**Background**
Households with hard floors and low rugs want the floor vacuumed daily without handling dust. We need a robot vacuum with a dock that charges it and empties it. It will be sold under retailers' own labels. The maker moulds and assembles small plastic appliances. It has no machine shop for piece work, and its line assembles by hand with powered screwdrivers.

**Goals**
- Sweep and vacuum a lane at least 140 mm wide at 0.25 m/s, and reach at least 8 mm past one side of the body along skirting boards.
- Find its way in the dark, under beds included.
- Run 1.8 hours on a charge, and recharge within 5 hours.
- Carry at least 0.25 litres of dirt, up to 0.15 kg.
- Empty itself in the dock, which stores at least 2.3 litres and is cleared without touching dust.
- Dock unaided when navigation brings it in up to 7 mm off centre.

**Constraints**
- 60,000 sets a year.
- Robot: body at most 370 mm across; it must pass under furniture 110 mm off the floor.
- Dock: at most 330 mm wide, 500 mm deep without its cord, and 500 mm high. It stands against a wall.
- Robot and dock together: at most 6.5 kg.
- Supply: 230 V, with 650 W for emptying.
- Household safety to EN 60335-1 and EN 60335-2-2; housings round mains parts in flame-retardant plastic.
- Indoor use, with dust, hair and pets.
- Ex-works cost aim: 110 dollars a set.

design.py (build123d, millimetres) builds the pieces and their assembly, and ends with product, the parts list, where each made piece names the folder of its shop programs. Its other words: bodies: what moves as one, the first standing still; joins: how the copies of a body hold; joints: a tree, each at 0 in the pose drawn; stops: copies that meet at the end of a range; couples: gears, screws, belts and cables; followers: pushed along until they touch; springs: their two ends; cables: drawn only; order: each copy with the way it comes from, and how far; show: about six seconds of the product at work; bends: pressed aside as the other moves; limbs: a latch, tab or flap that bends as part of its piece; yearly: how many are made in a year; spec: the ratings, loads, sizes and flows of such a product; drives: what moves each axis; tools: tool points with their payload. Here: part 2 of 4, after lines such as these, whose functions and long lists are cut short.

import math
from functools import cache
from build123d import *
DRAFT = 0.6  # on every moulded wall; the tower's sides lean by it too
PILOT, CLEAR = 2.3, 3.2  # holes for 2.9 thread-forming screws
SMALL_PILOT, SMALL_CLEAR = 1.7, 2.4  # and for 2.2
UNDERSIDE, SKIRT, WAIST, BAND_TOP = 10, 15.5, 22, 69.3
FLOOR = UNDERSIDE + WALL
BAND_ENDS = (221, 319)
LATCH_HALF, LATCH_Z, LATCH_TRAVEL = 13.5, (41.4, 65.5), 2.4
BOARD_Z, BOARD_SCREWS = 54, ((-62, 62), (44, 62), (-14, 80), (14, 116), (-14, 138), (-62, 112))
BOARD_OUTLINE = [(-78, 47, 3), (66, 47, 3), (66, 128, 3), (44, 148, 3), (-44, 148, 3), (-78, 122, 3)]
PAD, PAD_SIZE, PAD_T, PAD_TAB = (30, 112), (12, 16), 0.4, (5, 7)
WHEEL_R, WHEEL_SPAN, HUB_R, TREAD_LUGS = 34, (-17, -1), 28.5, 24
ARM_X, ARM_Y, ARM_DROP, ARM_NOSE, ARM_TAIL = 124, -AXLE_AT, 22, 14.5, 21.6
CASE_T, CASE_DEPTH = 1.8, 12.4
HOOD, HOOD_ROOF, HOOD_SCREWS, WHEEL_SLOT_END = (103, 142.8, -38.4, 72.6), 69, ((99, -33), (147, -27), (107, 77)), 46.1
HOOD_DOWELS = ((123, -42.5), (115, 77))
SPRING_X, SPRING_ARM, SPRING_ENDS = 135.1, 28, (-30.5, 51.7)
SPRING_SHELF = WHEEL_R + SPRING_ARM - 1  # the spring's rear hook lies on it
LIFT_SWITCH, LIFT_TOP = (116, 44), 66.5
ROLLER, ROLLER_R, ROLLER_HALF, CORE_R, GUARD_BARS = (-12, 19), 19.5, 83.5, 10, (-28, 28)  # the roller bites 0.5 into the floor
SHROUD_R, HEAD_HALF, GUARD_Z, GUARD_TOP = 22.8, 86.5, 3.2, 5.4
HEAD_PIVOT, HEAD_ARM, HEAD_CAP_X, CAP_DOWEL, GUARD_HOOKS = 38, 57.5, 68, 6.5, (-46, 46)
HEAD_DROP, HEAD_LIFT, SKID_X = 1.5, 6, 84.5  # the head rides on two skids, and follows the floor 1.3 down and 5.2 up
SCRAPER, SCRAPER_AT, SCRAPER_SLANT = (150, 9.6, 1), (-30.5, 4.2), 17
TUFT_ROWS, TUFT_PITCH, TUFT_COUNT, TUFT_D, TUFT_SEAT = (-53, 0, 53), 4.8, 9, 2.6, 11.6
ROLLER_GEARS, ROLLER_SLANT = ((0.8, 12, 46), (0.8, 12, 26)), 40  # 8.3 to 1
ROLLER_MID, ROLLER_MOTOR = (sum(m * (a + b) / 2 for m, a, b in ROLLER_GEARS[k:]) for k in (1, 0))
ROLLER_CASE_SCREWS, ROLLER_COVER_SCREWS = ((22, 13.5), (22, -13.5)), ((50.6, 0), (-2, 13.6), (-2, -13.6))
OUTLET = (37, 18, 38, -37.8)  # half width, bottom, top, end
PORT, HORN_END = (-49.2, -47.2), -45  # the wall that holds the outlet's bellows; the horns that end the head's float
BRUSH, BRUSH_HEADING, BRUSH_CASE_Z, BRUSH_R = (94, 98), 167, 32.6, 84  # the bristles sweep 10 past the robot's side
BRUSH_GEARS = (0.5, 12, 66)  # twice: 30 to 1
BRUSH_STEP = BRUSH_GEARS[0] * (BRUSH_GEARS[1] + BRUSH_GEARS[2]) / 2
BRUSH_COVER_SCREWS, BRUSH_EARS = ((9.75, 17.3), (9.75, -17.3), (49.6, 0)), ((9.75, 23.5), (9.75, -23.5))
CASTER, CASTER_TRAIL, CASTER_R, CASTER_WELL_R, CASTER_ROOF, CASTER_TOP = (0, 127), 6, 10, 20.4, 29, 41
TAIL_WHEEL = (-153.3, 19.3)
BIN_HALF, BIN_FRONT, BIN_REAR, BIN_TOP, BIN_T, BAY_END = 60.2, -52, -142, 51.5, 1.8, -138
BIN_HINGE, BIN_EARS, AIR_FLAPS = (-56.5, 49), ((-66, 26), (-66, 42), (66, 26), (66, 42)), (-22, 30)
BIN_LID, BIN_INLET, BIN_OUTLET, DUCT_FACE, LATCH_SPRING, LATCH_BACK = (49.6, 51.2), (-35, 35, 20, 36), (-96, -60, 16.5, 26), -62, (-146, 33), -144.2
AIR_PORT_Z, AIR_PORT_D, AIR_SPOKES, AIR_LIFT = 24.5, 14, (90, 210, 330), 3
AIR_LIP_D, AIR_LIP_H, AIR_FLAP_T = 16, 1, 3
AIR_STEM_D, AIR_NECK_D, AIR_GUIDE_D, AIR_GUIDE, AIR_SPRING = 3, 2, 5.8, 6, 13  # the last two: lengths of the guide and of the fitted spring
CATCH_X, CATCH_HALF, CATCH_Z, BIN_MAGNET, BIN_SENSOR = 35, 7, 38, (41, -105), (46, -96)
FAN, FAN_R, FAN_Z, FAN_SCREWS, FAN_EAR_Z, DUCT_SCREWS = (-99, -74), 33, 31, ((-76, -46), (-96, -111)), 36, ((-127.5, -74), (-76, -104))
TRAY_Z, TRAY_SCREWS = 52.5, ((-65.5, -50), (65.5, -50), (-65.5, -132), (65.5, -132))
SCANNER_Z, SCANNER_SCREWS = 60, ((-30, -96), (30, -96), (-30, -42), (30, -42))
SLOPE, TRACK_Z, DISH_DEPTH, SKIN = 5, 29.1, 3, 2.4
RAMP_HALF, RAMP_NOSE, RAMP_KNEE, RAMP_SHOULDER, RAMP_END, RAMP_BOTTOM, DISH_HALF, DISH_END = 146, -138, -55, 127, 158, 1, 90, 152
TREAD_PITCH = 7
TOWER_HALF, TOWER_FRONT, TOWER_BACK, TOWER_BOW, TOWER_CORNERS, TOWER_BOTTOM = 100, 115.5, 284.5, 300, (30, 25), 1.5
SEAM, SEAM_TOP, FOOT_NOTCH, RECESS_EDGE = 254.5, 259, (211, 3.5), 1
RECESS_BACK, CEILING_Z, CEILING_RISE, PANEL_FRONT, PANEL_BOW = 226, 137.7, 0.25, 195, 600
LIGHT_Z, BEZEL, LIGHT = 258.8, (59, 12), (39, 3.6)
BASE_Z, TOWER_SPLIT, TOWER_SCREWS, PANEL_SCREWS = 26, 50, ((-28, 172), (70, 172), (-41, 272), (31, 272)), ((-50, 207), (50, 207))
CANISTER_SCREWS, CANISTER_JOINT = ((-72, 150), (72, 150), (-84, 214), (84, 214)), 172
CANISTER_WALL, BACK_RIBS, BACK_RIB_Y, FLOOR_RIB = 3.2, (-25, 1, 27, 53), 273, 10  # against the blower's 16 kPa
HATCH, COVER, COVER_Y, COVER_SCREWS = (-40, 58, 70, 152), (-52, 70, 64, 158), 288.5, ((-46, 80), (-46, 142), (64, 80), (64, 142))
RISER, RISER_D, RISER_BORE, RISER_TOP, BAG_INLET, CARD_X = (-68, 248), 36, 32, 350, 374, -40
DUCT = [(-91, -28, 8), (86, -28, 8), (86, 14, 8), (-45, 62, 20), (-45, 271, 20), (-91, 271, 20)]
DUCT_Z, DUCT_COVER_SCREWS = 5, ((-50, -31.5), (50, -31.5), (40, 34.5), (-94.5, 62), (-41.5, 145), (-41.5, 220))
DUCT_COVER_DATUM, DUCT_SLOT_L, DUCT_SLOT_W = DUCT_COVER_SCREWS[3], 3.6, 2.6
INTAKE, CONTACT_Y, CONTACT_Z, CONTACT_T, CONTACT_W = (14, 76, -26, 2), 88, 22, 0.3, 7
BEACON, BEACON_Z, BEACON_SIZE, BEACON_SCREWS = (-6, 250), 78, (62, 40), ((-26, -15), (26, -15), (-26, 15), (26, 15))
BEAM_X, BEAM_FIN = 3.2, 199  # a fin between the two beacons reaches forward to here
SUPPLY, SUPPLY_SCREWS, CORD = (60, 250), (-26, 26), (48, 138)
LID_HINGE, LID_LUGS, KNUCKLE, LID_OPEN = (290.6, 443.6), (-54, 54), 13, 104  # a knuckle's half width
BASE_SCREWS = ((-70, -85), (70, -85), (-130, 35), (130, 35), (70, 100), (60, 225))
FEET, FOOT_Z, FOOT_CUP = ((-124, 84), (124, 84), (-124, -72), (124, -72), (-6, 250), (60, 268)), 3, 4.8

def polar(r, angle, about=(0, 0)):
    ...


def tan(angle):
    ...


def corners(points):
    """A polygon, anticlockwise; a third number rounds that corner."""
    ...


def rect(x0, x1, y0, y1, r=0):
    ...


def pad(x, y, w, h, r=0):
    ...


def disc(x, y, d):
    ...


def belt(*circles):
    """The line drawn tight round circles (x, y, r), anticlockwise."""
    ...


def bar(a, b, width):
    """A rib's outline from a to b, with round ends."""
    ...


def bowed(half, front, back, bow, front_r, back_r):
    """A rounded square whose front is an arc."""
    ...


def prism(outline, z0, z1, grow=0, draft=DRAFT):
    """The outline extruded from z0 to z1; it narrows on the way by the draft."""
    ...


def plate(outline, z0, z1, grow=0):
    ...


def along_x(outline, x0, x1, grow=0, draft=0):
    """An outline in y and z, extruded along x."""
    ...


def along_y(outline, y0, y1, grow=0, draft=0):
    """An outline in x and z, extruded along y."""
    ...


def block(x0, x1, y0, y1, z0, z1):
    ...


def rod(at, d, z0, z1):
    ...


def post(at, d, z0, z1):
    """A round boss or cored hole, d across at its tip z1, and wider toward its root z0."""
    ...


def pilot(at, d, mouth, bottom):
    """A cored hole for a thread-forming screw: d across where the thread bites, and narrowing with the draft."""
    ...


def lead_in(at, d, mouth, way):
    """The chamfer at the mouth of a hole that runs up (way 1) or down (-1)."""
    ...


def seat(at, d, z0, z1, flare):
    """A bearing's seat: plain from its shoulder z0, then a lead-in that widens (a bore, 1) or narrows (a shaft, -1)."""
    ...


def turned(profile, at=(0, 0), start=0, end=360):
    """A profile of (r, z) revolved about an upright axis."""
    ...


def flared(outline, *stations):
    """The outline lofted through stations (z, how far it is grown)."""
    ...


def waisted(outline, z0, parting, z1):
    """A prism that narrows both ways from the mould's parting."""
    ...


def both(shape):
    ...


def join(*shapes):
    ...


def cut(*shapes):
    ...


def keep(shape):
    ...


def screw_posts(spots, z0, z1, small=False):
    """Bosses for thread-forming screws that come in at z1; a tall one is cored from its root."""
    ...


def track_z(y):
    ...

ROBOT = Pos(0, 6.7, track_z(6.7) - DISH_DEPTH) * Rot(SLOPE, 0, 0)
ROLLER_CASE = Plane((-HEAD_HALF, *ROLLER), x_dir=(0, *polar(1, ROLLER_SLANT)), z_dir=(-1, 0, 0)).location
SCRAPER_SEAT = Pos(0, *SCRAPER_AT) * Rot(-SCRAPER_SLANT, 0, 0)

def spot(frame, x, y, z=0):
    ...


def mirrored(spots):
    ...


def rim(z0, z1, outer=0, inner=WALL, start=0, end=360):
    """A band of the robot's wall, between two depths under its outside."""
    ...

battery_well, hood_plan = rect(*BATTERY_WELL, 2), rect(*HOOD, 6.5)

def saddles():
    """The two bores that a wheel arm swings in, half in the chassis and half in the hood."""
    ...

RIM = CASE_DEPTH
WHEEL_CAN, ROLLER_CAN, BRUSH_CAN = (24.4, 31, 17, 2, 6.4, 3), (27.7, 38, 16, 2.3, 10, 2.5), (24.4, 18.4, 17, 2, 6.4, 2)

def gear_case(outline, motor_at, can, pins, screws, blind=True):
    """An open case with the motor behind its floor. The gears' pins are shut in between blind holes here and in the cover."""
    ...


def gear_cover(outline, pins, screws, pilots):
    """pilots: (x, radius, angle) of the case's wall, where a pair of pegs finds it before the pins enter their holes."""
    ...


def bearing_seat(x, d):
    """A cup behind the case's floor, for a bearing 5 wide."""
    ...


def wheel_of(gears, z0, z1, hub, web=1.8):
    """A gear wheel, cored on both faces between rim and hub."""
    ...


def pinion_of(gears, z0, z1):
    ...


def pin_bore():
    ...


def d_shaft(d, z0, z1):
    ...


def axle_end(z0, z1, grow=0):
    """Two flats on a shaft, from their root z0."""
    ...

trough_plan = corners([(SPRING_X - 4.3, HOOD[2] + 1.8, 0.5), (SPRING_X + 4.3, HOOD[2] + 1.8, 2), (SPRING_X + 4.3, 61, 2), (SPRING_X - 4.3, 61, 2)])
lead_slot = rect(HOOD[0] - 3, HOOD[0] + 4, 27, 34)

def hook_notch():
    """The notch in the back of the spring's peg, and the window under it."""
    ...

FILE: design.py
@cache
def make_right_hood():
    x0, x1, y0, y1 = HOOD
    top, (sx, sy), z, face = HOOD_ROOF + 1.7, LIFT_SWITCH, SPRING_SHELF, SPRING_ENDS[0] - 0.05
    with BuildPart() as hood:
        join(prism(hood_plan, WHEEL_R, top, -0.2), *(plate(bar(at, (min(max(at[0], x0 + 2), x1 - 2), min(at[1], y1 - 2)), 7.4), WHEEL_R, WHEEL_R + 2) for at in HOOD_SCREWS),
             *(plate(bar(at, (at[0], min(max(at[1], y0 + 2), y1 - 2)), 6), WHEEL_R, WHEEL_R + 2) for at in HOOD_DOWELS))
        cut(prism(hood_plan, WHEEL_R - 1, HOOD_ROOF, -1.9), *saddles(), *(rod(at, CLEAR, 30, 40) for at in HOOD_SCREWS), *(rod(at, 2.7, 30, 40) for at in HOOD_DOWELS))
        # open trough for the spring, and its notched peg on a shelf with two gussets
        cut(prism(trough_plan, 72, z))
        gusset = along_x(corners([(y0 + 1.1, z - 14), (face - 0.4, z - 2), (face - 0.4, z - 1), (y0 + 1.1, z - 1)]), x0, x1)
        join(prism(rect(SPRING_X - 4, SPRING_X + 4, y0 + 1.2, face, 1), z, z - 2), prism(rect(SPRING_X - 1.55, SPRING_X + 1.55, face - 4.7, face - 0.05, 1.2), z, z + 4.5))
        join(*(gusset & prism(pad(SPRING_X + s * 2.5, face, 1.4, 20), z - 1, z - 15) for s in (-1, 1)))
        cut(hook_notch())
        # the arm's upper stop; the pocket of the lift switch and the slot for its lead
        join(prism(pad(128, 0, 2, 14), HOOD_ROOF, WHEEL_R + ARM_TAIL + 0.15), plate(rect(sx - 4.4, sx + 4.4, sy - 8, sy - 1), LIFT_TOP - 3, HOOD_ROOF))
        cut(block(sx - 2.95, sx + 2.95, sy - 6.55, sy, 60, LIFT_TOP), prism(lead_slot, 72, 62))
    return hood.part


@cache
def make_left_hood():
    return mirror(make_right_hood(), Plane.YZ)


# ---------------------------------------------------------------- robot: cleaning head
def arch(r, bottom, inside):
    """The roller's tunnel in y and z. Under the axis the outer face leans in and the inner one out."""
    (y, z), lean = ROLLER, (ROLLER[1] - bottom) * tan(DRAFT) * (1 if inside else -1)
    def outline(grow=0):
        a, b = (y + r + grow, z), (y - r - grow, z)
        return Wire([Edge.make_three_point_arc(a, (y, z + r + grow), b), *Wire.make_polygon([b, (b[0] - lean, bottom), (a[0] + lean, bottom), a], close=False).edges()])
    return outline


outlet_plan = rect(-OUTLET[0], OUTLET[0], OUTLET[1], OUTLET[2], 4)
HEAD_BOSSES = [spot(ROLLER_CASE, *at)[1:] for at in ROLLER_CASE_SCREWS]


@cache
def make_head():
    (y, z), bottom = ROLLER, GUARD_TOP
    with BuildPart() as head:
        join(along_x(arch(SHROUD_R, bottom, False), -HEAD_HALF, 90) & waisted(rect(-90, HEAD_HALF + 0.2, -50, 30), 0, z, 50))
        # flange for the guard's hooks, horns that rest on the chassis and stop at the tray, pocket for the roller's cap, and the arms with their pivots
        join(plate(rect(-HEAD_HALF, HEAD_HALF, y - SHROUD_R - 2, y + SHROUD_R + 2), z - 1, z + 1) - block(-OUTLET[0] - 3, OUTLET[0] + 3, -50, y, 0, 30))
        horn = z + (TRAY_Z - z) / math.cos(math.radians(HEAD_LIFT)) - (HEAD_PIVOT - HORN_END - 0.25) * tan(HEAD_LIFT)
        join(*both(waisted(rect(HEAD_ARM - 1.1, HEAD_ARM + 1.1, HORN_END, y - 13), z - 1, z, horn)))
        join(along_x(arch(8.6, bottom, False), 85, 98) & waisted(rect(80, 95.6, -30, 10), 0, z, 30))
        join(*both(waisted(rect(HEAD_ARM - 1.5, HEAD_ARM + 1.5, y + SHROUD_R - 1.5, HEAD_PIVOT + 3.5), z - 4.5, z, z + 4.5) + along_x(disc(HEAD_PIVOT, z, 4.4), HEAD_ARM, HEAD_ARM + 6)))
        # outlet to the bin, and bosses for the gear case
        join(along_y(outlet_plan, y - 8, OUTLET[3], draft=DRAFT), *(along_x(belt((u, z + 0.5, 2.75), (u, v, 2.4)), -HEAD_HALF, -HEAD_HALF + 8) & prism(rect(-95, -HEAD_HALF + 8, -30, 30), z, 50) for u, v in HEAD_BOSSES))
        cut(along_x(arch(SHROUD_R - 2.1, bottom - 1, True), -90, 90) & prism(rect(-HEAD_HALF + 1.8, HEAD_HALF - 1.8, -50, 30), 4, 50), along_y(outlet_plan, OUTLET[3] - 1, y - 8, -2, DRAFT))
        cut(along_x(arch(6.6, bottom - 1, True), 80, 98) & prism(rect(70, 93.8, -30, 10), 4, 30), along_x(disc(y, z, 23.2), -90, -80), prism(rect(-90, -80, y - 5, y + 5), 4, z), *(along_x(disc(*at, SMALL_PILOT), -90, -HEAD_HALF + 6.5) for at in HEAD_BOSSES))
    return head.part


FOLD, FOLD_DEPTH, FOLD_T, FLANGE_T, NECK = (PORT[1] + 0.4 - OUTLET[3]) / 6, 2.7, 1.15, 0.9, 0.1
BELLOWS = [(OUTLET[3] + 2.6, -0.4), *((OUTLET[3] - 0.2 + k * FOLD, FOLD_DEPTH * (k % 2) - 0.4) for k in range(6)), (PORT[1] + 0.2, NECK), (PORT[0] - FLANGE_T, NECK)]
SLEEVE_LIP = [(PORT[0] - FLANGE_T, 0.4), (BIN_FRONT - 0.55, 2.8)]


def bellows(grow, stations=BELLOWS):
    return Plane.XZ * flared(outlet_plan, *((-y, fold + grow) for y, fold in stations))


@cache
def make_outlet_sleeve():
    """A bellows of 30 Shore A, with three shallow folds 0.55 thick, which the head's whole lift shears with 3 N.
    Its collar is stretched over the head's outlet, its neck is shut in between chassis, tray and the bin's spigot, and its lip seals on the bin."""
    with BuildPart() as sleeve:
        join(bellows(FOLD_T), along_y(outlet_plan, PORT[0], PORT[0] - FLANGE_T, 4.4), bellows(1.1, SLEEVE_LIP) - bellows(0, SLEEVE_LIP))
        cut(bellows(0))
    return sleeve.part


@cache
def make_roller_guard():
    (y, z), reach = ROLLER, SHROUD_R + 2.2
    with BuildPart() as guard:
        join(plate(rect(-HEAD_HALF + 0.3, HEAD_HALF + 0.5, y - reach - 2, y + reach + 2, 3), GUARD_Z, GUARD_TOP), plate(rect(80, 95.5, y - 8.6, y + 8.6, 2), GUARD_Z, GUARD_TOP))
        chamfer(guard.edges().group_by(Axis.Z)[0], 1)
        cut(plate(rect(-ROLLER_HALF + 3, ROLLER_HALF - 3, y - 14.2, y + 14.2, 2), 0, 8))
        join(*(plate(pad(x, y, 1.6, 30), GUARD_Z, GUARD_Z + 1.6) for x in GUARD_BARS), prism(pad(90, y, 2, 9), GUARD_TOP, z - 6.6))
        # a skid at each end, and the sloping seat of the scraper lip
        skid = along_x(corners([(y - 14, GUARD_Z + 1.2), (y - 4, 0, 6), (y + 4, 0, 6), (y + 14, GUARD_Z + 1.2)]), SKID_X - 2, SKID_X + 2)
        join(*both(skid & prism(pad(SKID_X, y, 1.8, 40), GUARD_Z + 1.2, -1)), block(-SCRAPER[0] / 2, SCRAPER[0] / 2, SCRAPER_AT[0], y - 14.2, GUARD_Z - 1, GUARD_Z + 1))
        cut(SCRAPER_SEAT * block(-SCRAPER[0] / 2 - 0.2, SCRAPER[0] / 2 + 0.2, -0.1, SCRAPER[1], -3, 0))
        # four hooks, each over a window; their barbs slope at 45 degrees, so that a finger pulls the guard off
        for x in GUARD_HOOKS:
            for s in (-1, 1):
                hook = [(reach, GUARD_Z + 1), (reach + 1.7, GUARD_Z + 1), (reach + 1.45, z + 4.5), (reach + 0.45, z + 4.5), (reach - 0.95, z + 2.2), (reach - 0.95, z + 1.8), (reach - 0.17, z + 1)]
                join(along_x(corners([(y + s * u, v) for u, v in hook][::s]), x - 6, x + 6) & prism(pad(x, y, 9, 70), GUARD_Z, 30))
                cut(block(x - 5, x + 5, y + s * (reach - 1.6), y + s * reach, 0, GUARD_TOP))
    return guard.part


@cache
def make_pivot_cap():
    with BuildPart() as cap:
        join(plate(rect(-8.4, CAP_DOWEL + 3.2, -5, 5, 1.5), 0, 2))
        cut(rod((0, 0), CLEAR, -1, 3), rod((CAP_DOWEL, 0), 2.55, -1, 3))
    return cap.part


roller_plan = belt((0, 0, 13.9), (ROLLER_MID, 0, 21.6), (ROLLER_MOTOR, 0, 16), (ROLLER_MID, 0, 21.6))


@cache
def make_roller_gear_case():
    with BuildPart() as case:
        gear_case(roller_plan, ROLLER_MOTOR, ROLLER_CAN, (ROLLER_MID,), ROLLER_COVER_SCREWS, blind=False)  # the head's end wall backs the pin
        bearing_seat(0, 19)
        cut(*(rod(at, SMALL_CLEAR, -1, 3) for at in ROLLER_CASE_SCREWS))
    return case.part


@cache
def make_roller_gear_cover():
    with BuildPart() as cover:
        gear_cover(roller_plan, (ROLLER_MID,), ROLLER_COVER_SCREWS, ((0, 13.9, 130), (ROLLER_MOTOR, 16, 55)))
        join(prism(bar((-7.4, -3.6), (-7.4, 3.6), 2.2), RIM, 7.35))  # the shoe that keeps the socket gear and its bearing in
    return cover.part


@cache
def make_roller_pinion():
    with BuildPart() as pinion:
        pinion_of(ROLLER_GEARS[0], 7.2, 12)
        join(post((0, 0), 5.4, 7.2, 2.6))
        cut(d_shaft(2.24, 0, 15))
    return pinion.part


@cache
def make_roller_mid_gear():
    with BuildPart() as gear:
        wheel_of(ROLLER_GEARS[0], 7.7, 11.7, 12.4)
        pinion_of(ROLLER_GEARS[1], CASE_T + 0.1, 7.7)
        join(rod((0, 0), 5, 11, RIM - 0.15))
        pin_bore()
    return gear.part


SQUARE, SQUARE_TURN = 5.2, 5


@cache
def make_socket_gear():
    with BuildPart() as gear:
        wheel_of(ROLLER_GEARS[1], 2.4, 7.2, 10, 2.2)
        join(post((0, 0), 12.3, 4, 1), seat((0, 0), 10.04, 1, -5.4, -1))
        cut(Rot(0, 0, -SQUARE_TURN) * prism(pad(0, 0, SQUARE + 0.35, SQUARE + 0.35), -6, 3), rod((0, 0), 6.6, 4.8, 8))
    return gear.part


ROLLER_START, LAND = -HEAD_HALF + 6, CORE_R + 0.4
TUFTS, ROW_HALF = [TUFT_PITCH * (k - (TUFT_COUNT - 1) / 2) for k in range(TUFT_COUNT)], TUFT_PITCH * TUFT_COUNT / 2


@cache
def make_roller_core():
    """A tube along x, shut at the drive end, with a land on top and below, in whose holes the tufts are stapled. Its square tapers, so that it tilts out of the socket."""
    x0, x1 = ROLLER_START, ROLLER_HALF - 1.6
    with BuildPart() as core:
        join(along_x(disc(0, 0, 2 * CORE_R), x0 + 1, x1), along_x(disc(0, 0, 26), x0 - 1, x0 + 3) & waisted(rect(x0, x0 + 1.8, -20, 20), -14, 0, 14), along_x(pad(0, 0, SQUARE, SQUARE), x0 + 1, x0 - 7.5, 0.1, 3.8))
        join(block(x0 + 1, x1, -2.3, 2.3, -LAND, LAND), *(prism(pad(x, 0, 2 * ROW_HALF, 4.6), s * LAND, s * TUFT_SEAT) for x in TUFT_ROWS for s in (-1, 1)))
        cut(along_x(disc(0, 0, 2 * CORE_R - 3.4), x1, x0 + 2, draft=0.55), *(post((x + u, 0), TUFT_D - 0.14, s * 12, s * 6) for x in TUFT_ROWS for u in TUFTS for s in (-1, 1)))
    return core.part


@cache
def make_roller_plug():
    """Built along z, which points out of the roller's idle end."""
    with BuildPart() as plug:
        join(turned([(0, 0), (6.7, 0), (6.8, -6), (CORE_R - 1.8, -6), (CORE_R - 1.7, 0), (13, 0), (13, 1.6), (2.7, 1.6), (2.7, 3.7), (2.02, 3.7), (2.02, 6.4), (1.95, 7.7), (0, 7.7)]))
    return plug.part


def roller_rubber():
    """A rubber skin with two blades in a shallow V; four rings tie its halves together over the lands."""
    x0, x1 = ROLLER_START + 3, ROLLER_HALF - 4
    with BuildPart() as blades:
        for s in (-1, 1):
            vee = [(x0, -3.5), (0, 3.5), (x1, -3.5), (x1, -1.7), (0, 5.3), (x0, -1.7)]
            join(along_y(corners([(u, s * (v - 0.9)) for u, v in vee][::s]), s * 6, s * 20, draft=DRAFT) & along_x(disc(0, 0, 2 * ROLLER_R), -90, 90))
        cut(*(along_x(disc(0, 0, 50), x - 1.6, x + 1.6) for x in GUARD_BARS))
        join(*(along_x(disc(0, 0, 2 * CORE_R + 2.2), x0, x1) & along_y(rect(-90, 90, -LAND, LAND), s * 2.3, s * 12, draft=2) for s in (-1, 1)))
        join(*(along_x(disc(0, 0, 2 * CORE_R + 3), x - w, x + w) for x, w in ((x0 + 1, 1), (x1 - 1, 1), *((x, 2.8) for x in GUARD_BARS))))
    return blades.part


@cache
def make_roller_blades():
    rubber, core = roller_rubber(), make_roller_core()
    with BuildPart() as blades:
        join(rubber)
        cut(core, along_x(disc(0, 0, 2 * CORE_R - 2), -90, 90))
    return blades.part


@cache
def make_roller_cap():
    with BuildPart() as cap:
        join(prism(disc(0, 0, 13), 0, 8, draft=1))
        cut(seat((0, 0), 8.96, 4, -1, 1), post((0, 0), 7, 0, 6.2))
    return cap.part


# ---------------------------------------------------------------- robot: side brush and caster
brush_plan = belt((0, 0, 19.5), (BRUSH_STEP, 0, 19.6), (2 * BRUSH_STEP, 0, 14.5), (BRUSH_STEP, 0, 19.6))
BRUSH_HUB = BRUSH_CASE_Z - UNDERSIDE + 0.6
BUSH_END = BRUSH_HUB - 5.6


@cache
def make_brush_gear_case():
    with BuildPart() as case:
        gear_case(brush_plan, 2 * BRUSH_STEP, BRUSH_CAN, (BRUSH_STEP,), BRUSH_COVER_SCREWS)
        join(*(plate(bar((x, y), (x, y * 0.8), 7.4), RIM - 2, RIM) - plate(brush_plan, 0, 20, -0.3) for x, y in BRUSH_EARS))
        cut(rod((0, 0), 4.15, -1, 3), *(rod(at, CLEAR, 0, 20) for at in BRUSH_EARS))
    return case.part


@cache
def make_brush_gear_cover():
    with BuildPart() as cover:
        gear_cover(brush_plan, (BRUSH_STEP,), BRUSH_COVER_SCREWS, ((BRUSH_STEP, 19.6, 85), (2 * BRUSH_STEP, 14.5, 55)))
        join(post((0, 0), 12, RIM, BUSH_END), post((2 * BRUSH_STEP, 0), 3, RIM, 7.7))  # the bush, and the peg that keeps the pinion on
        cut(post((0, 0), 7.97, 10, BUSH_END + 0.1), lead_in((0, 0), 8.1, RIM, 1))
    return cover.part


@cache
def make_brush_mid_gear():
    with BuildPart() as gear:
        wheel_of(BRUSH_GEARS, 4.3, 7.2, 8.4)
        pinion_of(BRUSH_GEARS, 7.2, RIM - 0.15)
        join(rod((0, 0), 5, CASE_T + 0.1, 5))
        pin_bore()
    return gear.part


@cache
def make_brush_gear():
    with BuildPart() as gear:
        wheel_of(BRUSH_GEARS, 7.8, 11.6, 10)
        join(rod((0, 0), 4, 0.2, 3), post((0, 0), 4.8, 8, CASE_T + 0.15), post((0, 0), 9.9, 11, RIM - 0.1), post((0, 0), 7.82, 11, BUSH_END + 0.4), axle_end(BUSH_END, BRUSH_HUB))
        cut(pilot((0, 0), SMALL_PILOT, BRUSH_HUB, 12))
    return gear.part


BRUSH_ARMS, BRUSH_ARM_R, TUFT_SLANT, TUFT_ROOT = (21, 141, 261), 30, 8, (2, 7)  # a root's diameter and length
TUFT_MOUTHS = [Rot(0, 0, a) * Pos(BRUSH_ARM_R, 0, BRUSH_HUB + 3) for a in BRUSH_ARMS]


def tuft_root(d, out):
    return Rot(0, -TUFT_SLANT, 0) * along_x(disc(0, 0, d), -TUFT_ROOT[1], out)


@cache
def brush_hub_blank():
    z, r = BRUSH_HUB, BRUSH_ARM_R
    socket = along_y(corners([(r - 11, z), (r - 7, z), (r, z + 1), (r - 0.1, z + 5), (r - 8.5, z + 3.8), (r - 11, z + 2.2)]), -3, 3) & waisted(rect(0, 40, -2.05, 2.05), z - 1, z + 1.2, z + 6)
    with BuildPart() as hub:
        join(turned([(0, z), (11, z), (11, z + 1.2), (9, z + 2.2), (0, z + 2.2)]), post((0, 0), 11, z, BUSH_END + 1))
        join(*(Rot(0, 0, a) * (plate(corners([(6, -3), (r - 10, -2), (r - 10, 2), (6, 3)]), z, z + 2.2) + socket) for a in BRUSH_ARMS))
        cut(axle_end(BUSH_END, z, 0.03), rod((0, 0), SMALL_CLEAR, BUSH_END, 40))
    return hub.part


@cache
def make_brush_hub():
    """Each arm ends in a socket, which is drilled for a stapled tuft."""
    moulding = brush_hub_blank()
    with BuildPart() as hub:
        join(moulding)
        cut(*(at * tuft_root(TUFT_ROOT[0], 1) for at in TUFT_MOUTHS))
    return hub.part


CASTER_BORE, FORK_RIM, FORK_SKID = 1.94, 12.6, 4  # the axle is pressed in

@cache
def make_caster_fork():
    y = -CASTER_TRAIL
    with BuildPart() as fork:
        join(turned([(0, FORK_RIM), (19.4, FORK_RIM), (15, 24, 2.5), (0, 24)]), post((0, 0), 8, 23, CASTER_ROOF - 0.1))
        cut(turned([(0, FORK_RIM - 1), (18, FORK_RIM - 1), (13.6, 22, 1), (0, 22)]), rod((0, 0), 3.95, 20, 30))
        # the rim lies in the well; two cheeks slope down from it, and lift the robot over a sill until the wheel meets it
        skid = along_x(corners([(-18, FORK_RIM + 0.2), (y - 4, FORK_SKID, 4), (y + 6, FORK_SKID, 4), (18, FORK_RIM + 0.2), (18, 24), (-18, 24)]), 0, 12)
        join(*both(prism(rect(6.3, 8.9, -20, 20), 23, FORK_SKID - 1) & skid & turned([(0, 0), (18.4, 0), (18.6, FORK_RIM + 0.6), (14.2, 23), (0, 23)])))
        cut(along_x(disc(y, CASTER_R, CASTER_BORE), -20, 20))
    return fork.part


@cache
def make_caster_wheel():
    r = CASTER_R - 0.15
    with BuildPart() as wheel:
        join(turned([(1.05, -6), (2.8, -6), (2.9, -1), (r - 2.4, -1), (r - 2.3, -5.6), (r - 0.9, -5.6), (r, -2, 8), (r, 2, 8), (r - 0.9, 5.6), (r - 2.3, 5.6), (r - 2.4, 1), (2.9, 1), (2.8, 6), (1.05, 6)]))
    return wheel.part


STEM = (21, 22, CASTER_TOP + 0.2, 44)  # head, its shoulder, the clip's groove, the tip


@cache
def make_caster_stem():
    head, shoulder, groove, tip = STEM
    with BuildPart() as stem:
        join(turned([(0, head - 0.3), (3.4, head - 0.3, 0.3), (3.4, shoulder), (2.01, shoulder), (2.01, groove), (1.62, groove), (1.62, groove + 0.65), (2.01, groove + 0.65), (2.01, tip - 0.4), (1.6, tip), (0, tip)]))
    return stem.part


def strip_of(path, t, r, width):
    """A bent strip along a centre line in y and z; r is the inner radius of its bends."""
    at, sides = [Vector(*p) for p in path], {}
    for s in (-1, 1):
        sides[s] = []
        for k, p in enumerate(at):
            a, b = (p - at[k - 1] if k else at[1] - p).normalized(), (at[k + 1] - p if k + 1 < len(at) else p - at[k - 1]).normalized()
            q = p + Vector(a.Y + b.Y, -a.X - b.X) * (s * t / 2 / (1 + a.dot(b)))
            sides[s].append((q.X, q.Y, (r + t * (s * a.cross(b).Z > 0)) * (0 < k < len(at) - 1)))
    return along_x(corners(sides[1] + sides[-1][::-1]), -width / 2, width / 2)


@cache
def make_charging_pad():
    """A plate under the chassis, with a tab through the floor at each end."""
    (w, h), (tab, high), t = PAD_SIZE, PAD_TAB, PAD_T
    y = h / 2 - 0.5
    with BuildPart() as contact:
        join(strip_of([(-y, high), (-y, t / 2), (y, t / 2), (y, high)], t, t, tab), plate(pad(0, 0, w, h - 3, 1), 0, t))
    return contact.part


# ---------------------------------------------------------------- robot: bin, fan duct and scanner tray
bin_plan, BIN_PIN = rect(-BIN_HALF, BIN_HALF, BIN_REAR, BIN_FRONT, 3), disc(*BIN_HINGE, 1.94)
BIN_FLOOR, FILTER_X, FILTER_Y = FLOOR + BIN_T, (-54.6, -40.2), (-139.6, -60.6)
filter_plan = rect(*FILTER_Y, BIN_FLOOR, BIN_LID[0] - 0.1)
# An air flap's own frame: its origin on the inside of the rear wall, z into the bin.
AIR_SEATS = [Pos(x, BIN_REAR + BIN_T + (BIN_TOP + 1 - AIR_PORT_Z) * tan(DRAFT), AIR_PORT_Z) * Rot(-90, 0, 0) for x in AIR_FLAPS]


def bin_inlet():
    return along_y(rect(*BIN_INLET, 3), PORT[1] + 1, BIN_FRONT - 3, draft=DRAFT)


def air_ports():
    """Each is three windows between spokes, round the bore that guides the flap's stem."""
    spokes = [plate(bar((0, 0), polar(AIR_PORT_D, a), 1.4), -4, 2) for a in AIR_SPOKES]
    windows = rod((0, 0), AIR_PORT_D, -3, 1).cut(post((0, 0), AIR_GUIDE_D, 2, -AIR_GUIDE), *spokes)
    return [at * hole for at in AIR_SEATS for hole in (*windows.solids(), rod((0, 0), AIR_STEM_D + 0.2, -AIR_GUIDE - 1, 1))]


@cache
def make_bin():
    lid, (y, z) = BIN_LID[0], BIN_HINGE
    with BuildPart() as tub:
        join(prism(bin_plan, BIN_TOP, FLOOR), *both(prism(rect(BIN_HALF - 3, 70, BIN_REAR - 1.5, BIN_REAR + 2.2, 0.6), BIN_TOP, 21) & block(0, 80, BIN_REAR, -100, 0, 60)))
        # the tongue that backs the latch
        join(waisted(rect(-14, 14, LATCH_BACK, BIN_REAR + 0.2), 47, BIN_TOP, 66), plate(rect(-13.8, 13.8, BIN_REAR - 1, BIN_REAR + 1), 47, BIN_TOP))
        # ribs and a sill that the filter stack seals on; the ribs carry the lid, and cradle its hinge
        cradle = along_x(corners([(y - 2.4, z - 2.4, 2.4), (-50, z - 2.4), (-50, 60), (y - 2.5, 60)]), -70, 70)
        ribs = [prism(pad(x, at, 1.8, reach, 0.6), BIN_FLOOR - 1, lid) - cradle for x in (FILTER_X[0] - 0.9, FILTER_X[1] + 0.9, 50) for at, reach in ((BIN_REAR, 11), (BIN_FRONT, 24))]
        ribs += [prism(pad(5, BIN_REAR, 1.8, 11, 0.6), BIN_FLOOR - 1, lid), prism(rect(FILTER_X[0] - 1.6, FILTER_X[0] - 0.05, BIN_REAR, BIN_FRONT), BIN_FLOOR - 1, BIN_FLOOR + 2)]
        ribs += [prism(rect(FILTER_X[0] - 1, FILTER_X[1] + 1, FILTER_Y[1] + 0.2, FILTER_Y[1] + 2), BIN_FLOOR - 1, z - 5)]  # the stack's end stop
        cut(prism(bin_plan, BIN_TOP + 1, BIN_FLOOR, -BIN_T).cut(*ribs))
        # a tapered spigot enters the bellows' neck, and keeps it open against the suction
        join(along_y(outlet_plan, BIN_FRONT - 1, PORT[1], NECK - 0.2, 4))
        # the guides of the air flaps, whose ends seat the springs
        join(*(at * post((0, 0), AIR_GUIDE_D, -1, -AIR_GUIDE) for at in AIR_SEATS))
        # inlet, outlet, ports for the air that empties it, and holes for hinge pins and screws
        cut(bin_inlet(), along_x(rect(*BIN_OUTLET, 2), -62, -57), *air_ports())
        # the notch and the bead for the lid's catch, and two fingers that shut the tail wheel's axle in
        cut(prism(pad(CATCH_X, BIN_REAR, 2 * CATCH_HALF + 0.6, 8), BIN_TOP + 1, lid - 0.05))
        join(along_x(corners([(BIN_REAR + 0.6, CATCH_Z - 0.1), (BIN_REAR + 0.6, CATCH_Z + 2.4), (BIN_REAR - 0.9, CATCH_Z + 0.9), (BIN_REAR - 0.9, CATCH_Z + 0.3)]), CATCH_X - 3.5, CATCH_X + 3.5))
        join(*both(along_y(pad(7.7, TAIL_WHEEL[1], 2.2, 1.7), BIN_REAR + 1, TAIL_WHEEL[0] + 1.05, draft=DRAFT)))
        cut(along_x(BIN_PIN, -62, 62), *(along_y(disc(*at, SMALL_CLEAR), BIN_REAR - 2, BIN_REAR + 3) for at in BIN_EARS))
    return tub.part


@cache
def make_air_flap():
    """A disc of 70 Shore A, buttoned onto its stem. Only its raised lip touches the wall, and takes the spring's whole force."""
    r, hole, under, top = AIR_LIP_D / 2, AIR_NECK_D / 2 - 0.05, AIR_LIP_H, AIR_LIP_H + AIR_FLAP_T
    with BuildPart() as flap:
        join(turned([(hole, under), (r - 1, under, 0.5), (r - 0.15, 0), (r + 0.15, 0), (r + 1, under), (r + 1, top, 1), (hole, top)]))
    return flap.part


@cache
def make_flap_stem():
    """The spring bears on its flange, its shoulder ends the lift on the guide, and its pointed head holds the flap."""
    r, neck, top = AIR_STEM_D / 2, AIR_NECK_D / 2, AIR_LIP_H + AIR_FLAP_T
    shoulder, flange = -AIR_GUIDE - AIR_LIFT, -AIR_GUIDE - AIR_SPRING
    with BuildPart() as stem:
        join(turned([(0, flange - 1.2), (3, flange - 1.2), (3, flange), (2, flange), (2, shoulder), (r, shoulder), (r, AIR_LIP_H), (neck, AIR_LIP_H), (neck, top), (r, top), (r, top + 0.6), (neck - 0.3, top + 2), (0, top + 2)]))
    return stem.part


@cache
def make_bin_lid():
    x, (y, z) = BIN_HALF - BIN_T - 0.2, BIN_HINGE
    with BuildPart() as lid:
        join(plate(corners([(-x, BIN_REAR + BIN_T + 0.25, 1.3), (x, BIN_REAR + BIN_T + 0.25, 1.3), (x, y), (-x, y)]), *BIN_LID), along_x(disc(y, z, 2 * (BIN_LID[1] - z)), -x, x))
        # the filter seals on the rib; the thicker middle bears the dock's suction, and a hand at the hinge's stop
        fade = along_x(corners([(BIN_FRONT - 12.5, BIN_LID[0]), (BIN_FRONT - 24, BIN_LID[0] - 3.2), (BIN_FRONT - 12.5, BIN_LID[0] - 3.2)]), -60, -50)
        join(prism(rect(FILTER_X[0] - 1.5, FILTER_X[0] - 0.3, BIN_REAR + 6, BIN_FRONT - 12.6), BIN_LID[0] + 0.1, BIN_LID[0] - 3) - fade, plate(rect(FILTER_X[1] + 3, 48, BIN_REAR + 6, y, 1), BIN_LID[0] - 0.9, BIN_LID[0] + 0.1))
        # the catch hangs outside the rear wall, with a window over its barb; the boss takes the magnet that reports the bin
        back, top = BIN_REAR - 2.5, BIN_LID[1]
        hook = [(back, top), (back + 0.15, CATCH_Z - 2.4), (back + 1.1, CATCH_Z - 2.4), (back + 2.3, CATCH_Z - 0.6), (back + 2.3, CATCH_Z - 0.15), (back + 1.27, CATCH_Z + 0.2), (back + 1.4, top)]
        join(plate(rect(CATCH_X - CATCH_HALF, CATCH_X + CATCH_HALF, back - 3, BIN_REAR + 3, 1), *BIN_LID), along_x(corners(hook), CATCH_X - 5, CATCH_X + 5) & prism(pad(CATCH_X, back, 8.2, 10), top, CATCH_Z - 3))
        join(post(BIN_MAGNET, 12.8, BIN_LID[0], BIN_LID[0] - 3.9))
        cut(plate(rect(CATCH_X - 4.4, CATCH_X + 4.4, back + 1.38, back + 2.6), BIN_LID[0] - 0.1, top + 1), rod(BIN_MAGNET, 10.1, 40, BIN_LID[0] - 0.9))
        cut(*both(along_x(disc(y, z, 2.15), x - 7, 62)))
    return lid.part


@cache
def make_rear_band():
    (z0, z1), (y, z), inside = LATCH_Z, LATCH_SPRING, rim(0, 80, 1, 60, 200, 340)
    with BuildPart() as band:
        join(rim(SKIRT, BAND_TOP - 0.3, start=BAND_ENDS[0], end=BAND_ENDS[1]))
        # bottom lip, guides for the latch, the seat of its spring, which bridges the tail wheel, and bosses for the bin
        ribs = [*(rect(s * 6.1, s * 61, SKIRT + 0.6, SKIRT + 2.8) for s in (-1, 1)), rect(-28, 28, z - 2, z), *(rect(s * 3.3, s * 5.3, z - 2, z + 6) for s in (-1, 1)), *(rect(s * (LATCH_HALF + 2.2), s * (LATCH_HALF + 4.2), 38, 68) for s in (-1, 1))]
        join(*(along_y(rib, -170, BIN_REAR - 0.3, draft=DRAFT) & inside for rib in ribs), along_y(rect(-0.9, 0.9, z - 1, z + 5.6), -170, y - 3.2, draft=DRAFT) & inside)
        join(*(along_y(disc(*at, 5), -156, BIN_REAR, draft=DRAFT) & inside for at in BIN_EARS))
        # two slotted lugs for the tail wheel's axle
        join(*both(along_y(rect(6.1, 10.5, SKIRT + 2, TAIL_WHEEL[1] + 3.2), -170, TAIL_WHEEL[0] + 4, draft=DRAFT) & inside))
        cut(along_x(belt((*TAIL_WHEEL, 1.03), (BIN_REAR + 2, TAIL_WHEEL[1], 1.15)), -9.1, 9.1))
        cut(along_y(rect(-LATCH_HALF, LATCH_HALF, z0, z1, 0.8), -170, -162), *(along_y(disc(*at, SMALL_PILOT), BIN_REAR + 1, BIN_REAR - 7) for at in BIN_EARS))
    return band.part


@cache
def make_bin_latch():
    """A finger pocket that is pushed down; its hook stands behind the frame's rim."""
    z0, z1, x, back, flange = LATCH_Z[0] + LATCH_TRAVEL, LATCH_Z[1], LATCH_HALF - 0.2, -155, -163.8
    with BuildPart() as latch:
        join(along_y(rect(-x, x, z0, z1, 0.8), flange, -170) & rim(30, 70, 0.1, 10, 250, 290), along_y(rect(-x, x, z0, z1, 0.8), flange, back, draft=DRAFT))
        # flange, hook with its lead-in, and two shoes that slide on the bin; the lower stands on the spring
        join(along_y(rect(-x - 2.3, x + 2.3, z0 - 2, z1 + 1), flange, flange + 1.6), along_x(corners([(flange - 0.5, z1 + 0.5), (flange + 3.4, z1 + 0.5), (flange + 3.4, BAND_TOP - 0.6), (flange + 0.5, BAND_TOP + 2), (flange - 0.5, BAND_TOP + 2)]), -8, 8))
        join(along_y(rect(-10, 10, z0, z0 + 2.2), back - 1, BIN_REAR - 0.3, draft=DRAFT), along_y(rect(-10, 10, z1 - 4.5, z1 - 2.5), back - 1, LATCH_BACK - 0.1, draft=DRAFT))
        cut(along_y(rect(-x + 1.4, x - 1.4, z0 + 4.2, z1 - 1.3, 0.8), -170, back - 1.8, draft=DRAFT))
        join(*(along_y(pad(u, (z0 + z1) / 2 + 1.5, 1.4, z1 - z0 - 5), back - 1, back - 3) for u in (-7, 0, 7)))  # grip ribs
    return latch.part


duct_plan = corners([(-124, -98, 20), (-80, -98, 4), (-70, -101, 2), (DUCT_FACE, -101), (DUCT_FACE, -55), (-70, -55, 2), (-84, -50, 4), (-124, -50, 20)])


@cache
def make_fan_duct():
    top = FAN_Z - 1
    with BuildPart() as duct:
        join(waisted(duct_plan, FLOOR, top - 2, top), *(plate(bar(at, [(a + 0.25 * b) / 1.25 for a, b in zip(at, FAN)], 6), top - 2, top) for at in DUCT_SCREWS))
        cut(prism(duct_plan, FLOOR - 1, top - 2, -1.7), rod(FAN, 32, 20, 40), along_x(rect(*BIN_OUTLET, 2), -66, -60), *(rod(at, SMALL_CLEAR, 20, 40) for at in DUCT_SCREWS))
    return duct.part


NOZZLE, NOZZLE_END, EXHAUST_END = (-6.6, 13, 32.5, 47.5), 155, 162.6
exhaust_mouth = rect(-18, 20, 26.4, 48.4, 3)


@cache
def make_exhaust_duct():
    neck = rect(*NOZZLE, 2)
    funnel = lambda grow: Plane.YZ * Solid.make_loft([Pos(0, 0, NOZZLE_END) * neck(grow), Pos(0, 0, EXHAUST_END) * exhaust_mouth(grow - 1.5)], ruled=True)
    with BuildPart() as duct:
        join(along_x(neck, NOZZLE_END - 2.6, NOZZLE_END, 1.6), funnel(1.6))
        cut(along_x(neck, 140, NOZZLE_END), funnel(0))
    return duct.part


@cache
def make_scanner_tray():
    with BuildPart() as tray:
        join(plate(rect(-70, 70, BAY_END + 1, -36, 4), TRAY_Z, TRAY_Z + 2), prism(rect(-OUTLET[0], OUTLET[0], PORT[0], PORT[0] + 1.4), TRAY_Z, OUTLET[2] + 1.4))  # it backs the bellows' flange
        join(*(prism(bar((-56, y), (56, y), 1.3), TRAY_Z + 1, TRAY_Z + 5) for y in (-114, -130)))
        screw_posts(SCANNER_SCREWS, TRAY_Z + 1, SCANNER_Z, small=True)
        cut(*(rod(at, CLEAR, 50, 60) for at in TRAY_SCREWS), plate(rect(-80, -68, -43.5, -30), 50, 60))
    return tray.part


# ---------------------------------------------------------------- die-cut pieces
def blank(outline, t, *holes):
    with BuildPart() as piece:
        join(plate(outline, 0, t))
        if holes:
            cut(*(plate(hole, -1, t + 1) for hole in holes))
    return piece.part


TOWER_PLAN = bowed(TOWER_HALF, TOWER_FRONT, TOWER_BACK, TOWER_BOW, *TOWER_CORNERS)
grown = lambda outline, by: lambda grow=0: outline(by + grow)
make_bin_gasket = cache(lambda: blank(grown(rect(*BIN_OUTLET, 2), 3.8), 3, rect(*BIN_OUTLET, 2)))
# a lip on the bin's lid that the suction draws onto the rim
make_bin_lid_seal = cache(lambda: blank(rect(-59.7, 59.7, -141.5, -52.4, 2.5), 0.6, rect(-53, 53, -135, -60, 2)))
make_scraper_lip = cache(lambda: blank(pad(0, SCRAPER[1] / 2, *SCRAPER[:2], 1), SCRAPER[2]))
make_fan_gasket = cache(lambda: blank(disc(0, 0, 44), 1.5, disc(0, 0, 32)))
make_battery_pad = cache(lambda: blank(pad(0, 0, 110, 22, 3), 1.5))
make_foam_filter = cache(lambda: blank(filter_plan, 4))
make_duct_gasket = cache(lambda: blank(grown(corners(DUCT), 0.4), 1.5, grown(corners(DUCT), -4)))
make_collar_gasket = cache(lambda: blank(disc(0, 0, 40), 1.5, disc(0, 0, 28)))
make_riser_gasket = cache(lambda: blank(disc(0, 0, RISER_D + 0.2), 3, disc(0, 0, 30)))
make_blower_gasket = cache(lambda: blank(disc(0, 0, 84), 6, disc(0, 0, 52)))
make_blower_filter = cache(lambda: blank(disc(0, 0, 65.5), 6))
make_exhaust_foam = cache(lambda: blank(disc(0, 0, 108), 4, disc(0, 0, 68)))
make_lid_gasket = cache(lambda: blank(grown(TOWER_PLAN, 2.85 - CANISTER_WALL), 4, grown(TOWER_PLAN, -5.6)))
make_main_board = cache(lambda: blank(corners(BOARD_OUTLINE), 1.6, *(disc(*at, CLEAR) for at in BOARD_SCREWS)))
make_beacon_board = cache(lambda: blank(pad(0, 0, *BEACON_SIZE, 3), 1.6, *(disc(*at, CLEAR) for at in BEACON_SCREWS)))


# ---------------------------------------------------------------- dock
ramp_plan = corners([(-RAMP_HALF, RAMP_NOSE, 65), (RAMP_HALF, RAMP_NOSE, 65), (RAMP_HALF, RAMP_SHOULDER, 26), (98, RAMP_SHOULDER, 6), (98, RAMP_END), (-98, RAMP_END), (-98, RAMP_SHOULDER, 6), (-RAMP_HALF, RAMP_SHOULDER, 26)])
dish_plan, duct_line = corners([(-DISH_HALF, RAMP_NOSE + 2, 42), (DISH_HALF, RAMP_NOSE + 2, 42), (DISH_HALF, DISH_END, 20), (-DISH_HALF, DISH_END, 20)]), corners(DUCT)
CRADLE = spot(ROBOT, 0, 0, WHEEL_R)[1:]
NOSE_Z = 3


def ramp_z(y):
    return min(track_z(y), NOSE_Z + (y - RAMP_NOSE) * (track_z(RAMP_KNEE) - NOSE_Z) / (RAMP_KNEE - RAMP_NOSE))


def under_ramp(drop, nose_drop):
    return along_x(corners([(-150, -30), (300, -30), (300, track_z(300) - drop), (RAMP_KNEE, track_z(RAMP_KNEE) - drop, 80), (-150, ramp_z(-150) - nose_drop)]), -200, 200)


def tower_prism(z0, z1, inset=0):
    """The tower's outline, which is true at the seam and widens upward."""
    return prism(TOWER_PLAN, z1, z0, (z1 - SEAM) * tan(DRAFT) - inset)


def lanes(inset):
    """Each wheel rolls into a funnel, along a shallow lane, and over a ridge that keeps it in its cradle."""
    x0, x1 = (ARM_X + z for z in WHEEL_SPAN)
    lane = prism(corners([(x0 - 8, -110), (x1 + 8, -110), (x1 + 8, -62), (x1 + 1.5, -28), (x1 + 1.5, 0), (x0 - 1.5, 0), (x0 - 1.5, -28), (x0 - 8, -62)]), -inset - 0.05, 12, inset, -10)
    ridge = along_x(corners([(-24, -0.3), (-4, -0.3), (-4, 1.2), (-11, 1.2)]), x0 - 6, x1 + 6)
    return both(ROBOT * (lane if inset else lane - ridge))


def ramp_body(inset):
    """The ramp and the base that it carries into the tower, that far under their surface."""
    bottom = RAMP_BOTTOM - inset
    body = prism(ramp_plan, bottom, 50, -inset, 1) & under_ramp(inset, inset)
    if not inset:
        sides = [face for face in body.faces() if abs(face.normal_at().Z) < 0.1 and face.center().Y < RAMP_END - 1]
        body = body.fillet(1.3, [face.edges().sort_by(Axis.Z)[-1] for face in sides])
    dish = prism(dish_plan, 0, 50, inset, -4) - under_ramp(DISH_DEPTH + inset, inset - 0.1)
    cradles = both(along_x(disc(*CRADLE, 2 * (WHEEL_R + inset)), 102 - inset, 160))
    return body.cut(dish, *cradles, *lanes(inset)) + (prism(TOWER_PLAN, bottom, BASE_Z - inset, -5 - inset) & block(-120, 120, RAMP_END - 8, 300, -5, 50))


def intake(s, z0, z1):
    x0, x1, y0, y1 = INTAKE
    return plate(rect(s * x0, s * x1, spot(ROBOT, 0, y0)[1], spot(ROBOT, 0, y1)[1], 4), z0, z1)


mouth_plan = rect(-INTAKE[1], INTAKE[1], *INTAKE[2:], 4)


@cache
def make_intake_seal():
    """One lip round both intakes. The roller's guard bends it down by 0.6, the suction presses it back, and the caster rolls over it."""
    top = GUARD_Z + 0.6
    with BuildPart() as seal:
        join(flared(mouth_plan, (0, 3.9), (top - 0.5, 7.2), (top, 7.2)))
        cut(flared(mouth_plan, (1.2, 3.1), (top + 0.1, 5.8)), plate(mouth_plan, -1, 2))
    return seal.part


BEACON_POSTS = [(BEACON[0] + x, BEACON[1] + y) for x, y in BEACON_SCREWS]
SUPPLY_POSTS = [(SUPPLY[0] + x, SUPPLY[1]) for x in SUPPLY_SCREWS]
CONTACT_SCREWS, CHEEK_Z = mirrored([(PAD[0], CONTACT_Y)]), 8


@cache
def make_ramp():
    with BuildPart() as ramp:
        join(ramp_body(0))
        # under the skin: the duct's walls, ribs, bosses and the posts that stand on the feet
        ribs = [((s * x0, y0), (s * x1, y1)) for s in (-1, 1) for x0, y0, x1, y1 in ((112, -120, 112, RAMP_SHOULDER), (0, -60, 144, -60), (40, -125, 40, -60))]
        ribs += [((-46, 68), (144, 68)), ((-46, 132), (97, 132)), ((-46, 200), (94, 200)), ((-90, 68), (-144, 68)), ((85, 4), (144, 4)), ((-90, 4), (-144, 4))]
        duct = prism(duct_line, 45, DUCT_Z + 1, 0.4) - prism(duct_line, 45, DUCT_Z + 1, -2.2, -DRAFT)  # it squeezes the cover's gasket to 1
        inside = [prism(bar(a, b, 2.3), 45, DUCT_Z + 1.5) for a, b in ribs] + [post(at, 11, 45, FOOT_CUP) - post(at, 7.6, 2, 45) for at in FEET]
        inside += [duct, *(post(at, 4.8, 45, DUCT_Z) for at in DUCT_COVER_SCREWS + BASE_SCREWS), *(post(at, 5, 45, CONTACT_Z) for at in CONTACT_SCREWS)]
        inside += [prism(bar(at, tuple(duct_line(0.3).closest_points(Vertex(*at, 0))[0])[:2], 3.4), 45, DUCT_Z + 1.5, 0.4) for at in DUCT_COVER_SCREWS]
        cut(ramp_body(SKIN).cut(*inside))
        cut(*(pilot(at, SMALL_PILOT, DUCT_Z, 19) for at in DUCT_COVER_SCREWS), *(pilot(at, SMALL_PILOT, CONTACT_Z, CONTACT_Z + 9) for at in CONTACT_SCREWS))
        cut(*(pilot(at, SMALL_PILOT, DUCT_Z, min(ramp_z(at[1]) - 5, 19)) for at in BASE_SCREWS))
        # ribbed wheel tracks
        treads = []
        for y in range(-122, -14, TREAD_PITCH):
            edge = RAMP_HALF - 7 - (65 - math.sqrt(65 ** 2 - max(RAMP_NOSE + 65 - y, 0) ** 2)) * 1.1
            tread = along_x(corners([(y - 1.6, ramp_z(y - 1.6) - 0.5), (y + 1.6, ramp_z(y + 1.6) - 0.5), (y, ramp_z(y) + 0.6, 0.5)]), DISH_HALF + 6, edge)
            treads += both(tread - lanes(0.1)[0])
        join(*treads)
        # intakes under the roller, slots for the contacts, the riser's socket, posts and holes
        join(post(RISER, RISER_D + 4.4, BASE_Z, BASE_Z + 14))
        cut(intake(-1, 15, 40), intake(1, 15, 40), post(RISER, RISER_D + 0.05, 41, BASE_Z), rod(RISER, RISER_BORE, 20, 30), *both(plate(pad(PAD[0], 113, CONTACT_W + 2, 26, 1), 28, 50)))
        # a cheek on each side of a contact takes a foot or a mop, before the leaf is bent by more than 5.1 (360 MPa)
        cheek = ROBOT * along_x(corners([(PAD[1] - 20, -1), (PAD[1] + 13, -1), (PAD[1] + 9, CHEEK_Z, 3), (PAD[1] - 6, CHEEK_Z, 5)]), 0, 60)
        join(*(side for s in (-1, 1) for side in both(cheek & prism(pad(PAD[0] + s * (CONTACT_W / 2 + 2.2), PAD[1], 2.2, 70), 30, 50))))
        screw_posts(BEACON_POSTS, BASE_Z, BEACON_Z)
        screw_posts(SUPPLY_POSTS, BASE_Z, BASE_Z + 10)
        cut(*(rod(at, CLEAR, 20, 30) for at in TOWER_SCREWS), plate(pad(0, 216, 14, 8, 2), 20, 30))
    return ramp.part


@cache
def make_duct_cover():
    def slot(at):
        half = (Vector(at) - Vector(DUCT_COVER_DATUM)).normalized() * (DUCT_SLOT_L - DUCT_SLOT_W) / 2
        return bar(*((at[0] + s * half.X, at[1] + s * half.Y) for s in (-1, 1)), DUCT_SLOT_W)

    with BuildPart() as cover:
        join(plate(duct_line, DUCT_Z - 2, DUCT_Z), *(rod(at, 11, DUCT_Z - 2, DUCT_Z) for at in DUCT_COVER_SCREWS))
        cut(rod(DUCT_COVER_DATUM, SMALL_CLEAR, 0, 9), *(plate(slot(at), 0, 9) for at in DUCT_COVER_SCREWS if at != DUCT_COVER_DATUM))
    return cover.part


@cache
def make_base_plate():
    """It shuts the dock from below, and leaves the clear duct cover free. Each foot sticks to the flat floor of a cup."""
    z0, z1 = RAMP_BOTTOM, DUCT_Z - 2
    with BuildPart() as base:
        join(plate(ramp_plan, z0, z1, -SKIN - 0.4) & block(-150, 150, RAMP_NOSE + 20, RAMP_END - 8, 0, 9), plate(TOWER_PLAN, z0, z1, -SKIN - 5.5) & block(-100, 100, RAMP_END - 10, 300, 0, 9))
        join(*(post(at, 8.4, z0, DUCT_Z) for at in BASE_SCREWS), *(post(at, 14, z0, FOOT_CUP) for at in FEET))
        cut(plate(duct_line, 0, 9, 8), *(post(at, 10.4, 0, FOOT_Z) for at in FEET), *(post(at, 5, 0, z1 + 0.2) + rod(at, SMALL_CLEAR, 0, 9) for at in BASE_SCREWS))
    return base.part


CONTACT_R, CONTACT_FREE = 2, 14  # free, its first bend stands so many degrees higher: the pad presses it down by 3.5, with 0.9 N and 245 MPa
CONTACT_CREST = spot(ROBOT, 0, PAD[1], UNDERSIDE - PAD_T)[2] - CONTACT_Z + 0.9
CONTACT_LINE = [(-4.5, -CONTACT_T / 2), (29 - CONTACT_CREST * tan(35), -CONTACT_T / 2), (29, CONTACT_CREST), polar(7, -35, (29, CONTACT_CREST))]


@cache
def make_dock_contact():
    with BuildPart() as contact:
        join(strip_of(CONTACT_LINE, CONTACT_T, CONTACT_R, CONTACT_W))
        cut(rod((0, 0), SMALL_CLEAR, -1, 1))
    return contact.part


def ceiling_z(y):
    return CEILING_Z + (RECESS_BACK - y) * CEILING_RISE


def recess(grow=0, back=RECESS_BACK, radii=(9, 4)):
    """The bay that the robot's nose enters."""
    return along_x(corners([(90, track_z(90) - grow), (back, track_z(back) - grow, radii[0]), (back, ceiling_z(back) + grow, radii[1]), (90, ceiling_z(90) + grow)]), -120, 120)


bezel_plan = bar((-(BEZEL[0] - BEZEL[1]) / 2, LIGHT_Z), ((BEZEL[0] - BEZEL[1]) / 2, LIGHT_Z), BEZEL[1])
light_plan = bar((-(LIGHT[0] - LIGHT[1]) / 2, LIGHT_Z), ((LIGHT[0] - LIGHT[1]) / 2, LIGHT_Z), LIGHT[1])
hatch_plan, cover_plan = rect(*HATCH, 4), rect(*COVER, 5)
VENTS = [pad(x, z, 30, 3, 1.2) for x in (-17, 17) for z in range(92, 150, 6)]


def tower_room(inset):
    """The upper room, which the core forms from above."""
    return tower_prism(TOWER_SPLIT, SEAM + 1, inset) - recess(inset, RECESS_BACK - 0.5, (0, 0))


@cache
def make_tower():
    with BuildPart() as tower:
        join(tower_prism(TOWER_BOTTOM, SEAM))
        cut(recess())
        # the bay's bevelled edge, and the step in the foot of each side
        chamfer([edge for edge in tower.edges(Select.LAST) if edge.bounding_box().min.X * edge.bounding_box().max.X > 0 or edge.center().Y < TOWER_FRONT + 20], RECESS_EDGE)
        cut(prism(rect(-120, 120, 80, RAMP_END + 0.8), 0, 60), prism(rect(-120, 120, 80, FOOT_NOTCH[0]), 0, FOOT_NOTCH[1]), along_y(bezel_plan, 100, 125, 0.15))
        # upper and lower room, with bosses for the ramp's and the panel's screws
        foot = prism(TOWER_PLAN, TOWER_SPLIT, 0, (TOWER_SPLIT - SEAM) * tan(DRAFT) - SKIN, -DRAFT) - recess(SKIN, RECESS_BACK - 0.5, (0, 0))
        bosses = [post(at, 6.2, TOWER_SPLIT, BASE_Z) for at in TOWER_SCREWS] + [prism(bar((x, y + 2), (x, y + 9), 2), TOWER_SPLIT, BASE_Z + 2) for x, y in TOWER_SCREWS[2:]]
        cut(tower_room(SKIN), foot.cut(*bosses, *(post(at, 7, TOWER_SPLIT, 44) for at in PANEL_SCREWS)))
        cut(*(pilot(at, PILOT, BASE_Z, 41 if at[1] < RECESS_BACK else 48) for at in TOWER_SCREWS), *(rod(at, CLEAR, 40, 50) for at in PANEL_SCREWS))
        # posts for the canister, the hatch with bosses for its cover, and the fin between the beacons
        join(*(post(at, 6.2, 130, CANISTER_JOINT) - recess(1) for at in CANISTER_SCREWS))
        cut(*(pilot(at, PILOT, CANISTER_JOINT, max(ceiling_z(at[1]) + 4.5, 150)) for at in CANISTER_SCREWS), along_y(hatch_plan, 278, 290))
        join(*(along_y(disc(*at, 5.2), TOWER_BACK - 2.6, COVER_Y, draft=DRAFT) for at in COVER_SCREWS))
        back = RECESS_BACK - 0.5
        fin = corners([(BEAM_FIN, track_z(BEAM_FIN) - 1), (back, track_z(back) - 1), (back - 0.5, BEACON_Z + 15), (BEAM_FIN, BEACON_Z + 13)])
        join(prism(corners([(-1.1, BEAM_FIN), (1.1, BEAM_FIN), (1.4, back + 2), (-1.4, back + 2)]), 44, 100) & along_x(fin, -2, 2))
        cut(*(along_y(disc(*at, SMALL_PILOT), 278, 290) for at in COVER_SCREWS))
    return tower.part


@cache
def make_rear_cover():
    """It shuts the hatch through which the leads are plugged in, and has the exhaust slots and the cord's hole."""
    with BuildPart() as cover:
        join(along_y(cover_plan, TOWER_BACK - 3, COVER_Y + SKIN, draft=DRAFT))
        chamfer(cover.edges().group_by(Axis.Y)[-1], 1)
        cut(along_y(cover_plan, TOWER_BACK - 4, COVER_Y, -1.9, DRAFT), tower_prism(50, 170))
        cut(*(along_y(hole, 280, 295) for hole in (*VENTS, disc(*CORD, 12), *(disc(*at, SMALL_CLEAR) for at in COVER_SCREWS))))
    return cover.part


panel_plan = bowed(TOWER_HALF - 2.6, PANEL_FRONT, 290, PANEL_BOW, 24, 10)


@cache
def make_black_panel():
    with BuildPart() as panel:
        join(prism(panel_plan, 160, 40, 1.2) - prism(panel_plan, 160, 40, -0.9))
        join(*(post(at, 6.2, 40, 59) + prism(bar((at[0], at[1] - 2.4), (at[0], at[1] - 8.6), 1.8), 40, 56) for at in PANEL_SCREWS))
        keep(recess(0, RECESS_BACK - 0.2))
        cut(*(pilot(at, PILOT, 46, 60) for at in PANEL_SCREWS))
    return panel.part


CANISTER_FLOOR, CANISTER_RIM, REED_HOLE = SEAM + SKIN, 450, (-90, 180)
LID_PIN = disc(*LID_HINGE, 2.94)

def light_box(grow):
    return prism(rect(-32, 32, 100, TOWER_FRONT + 15, 2), SEAM - 12, LIGHT_Z + 7.4 + grow, grow)
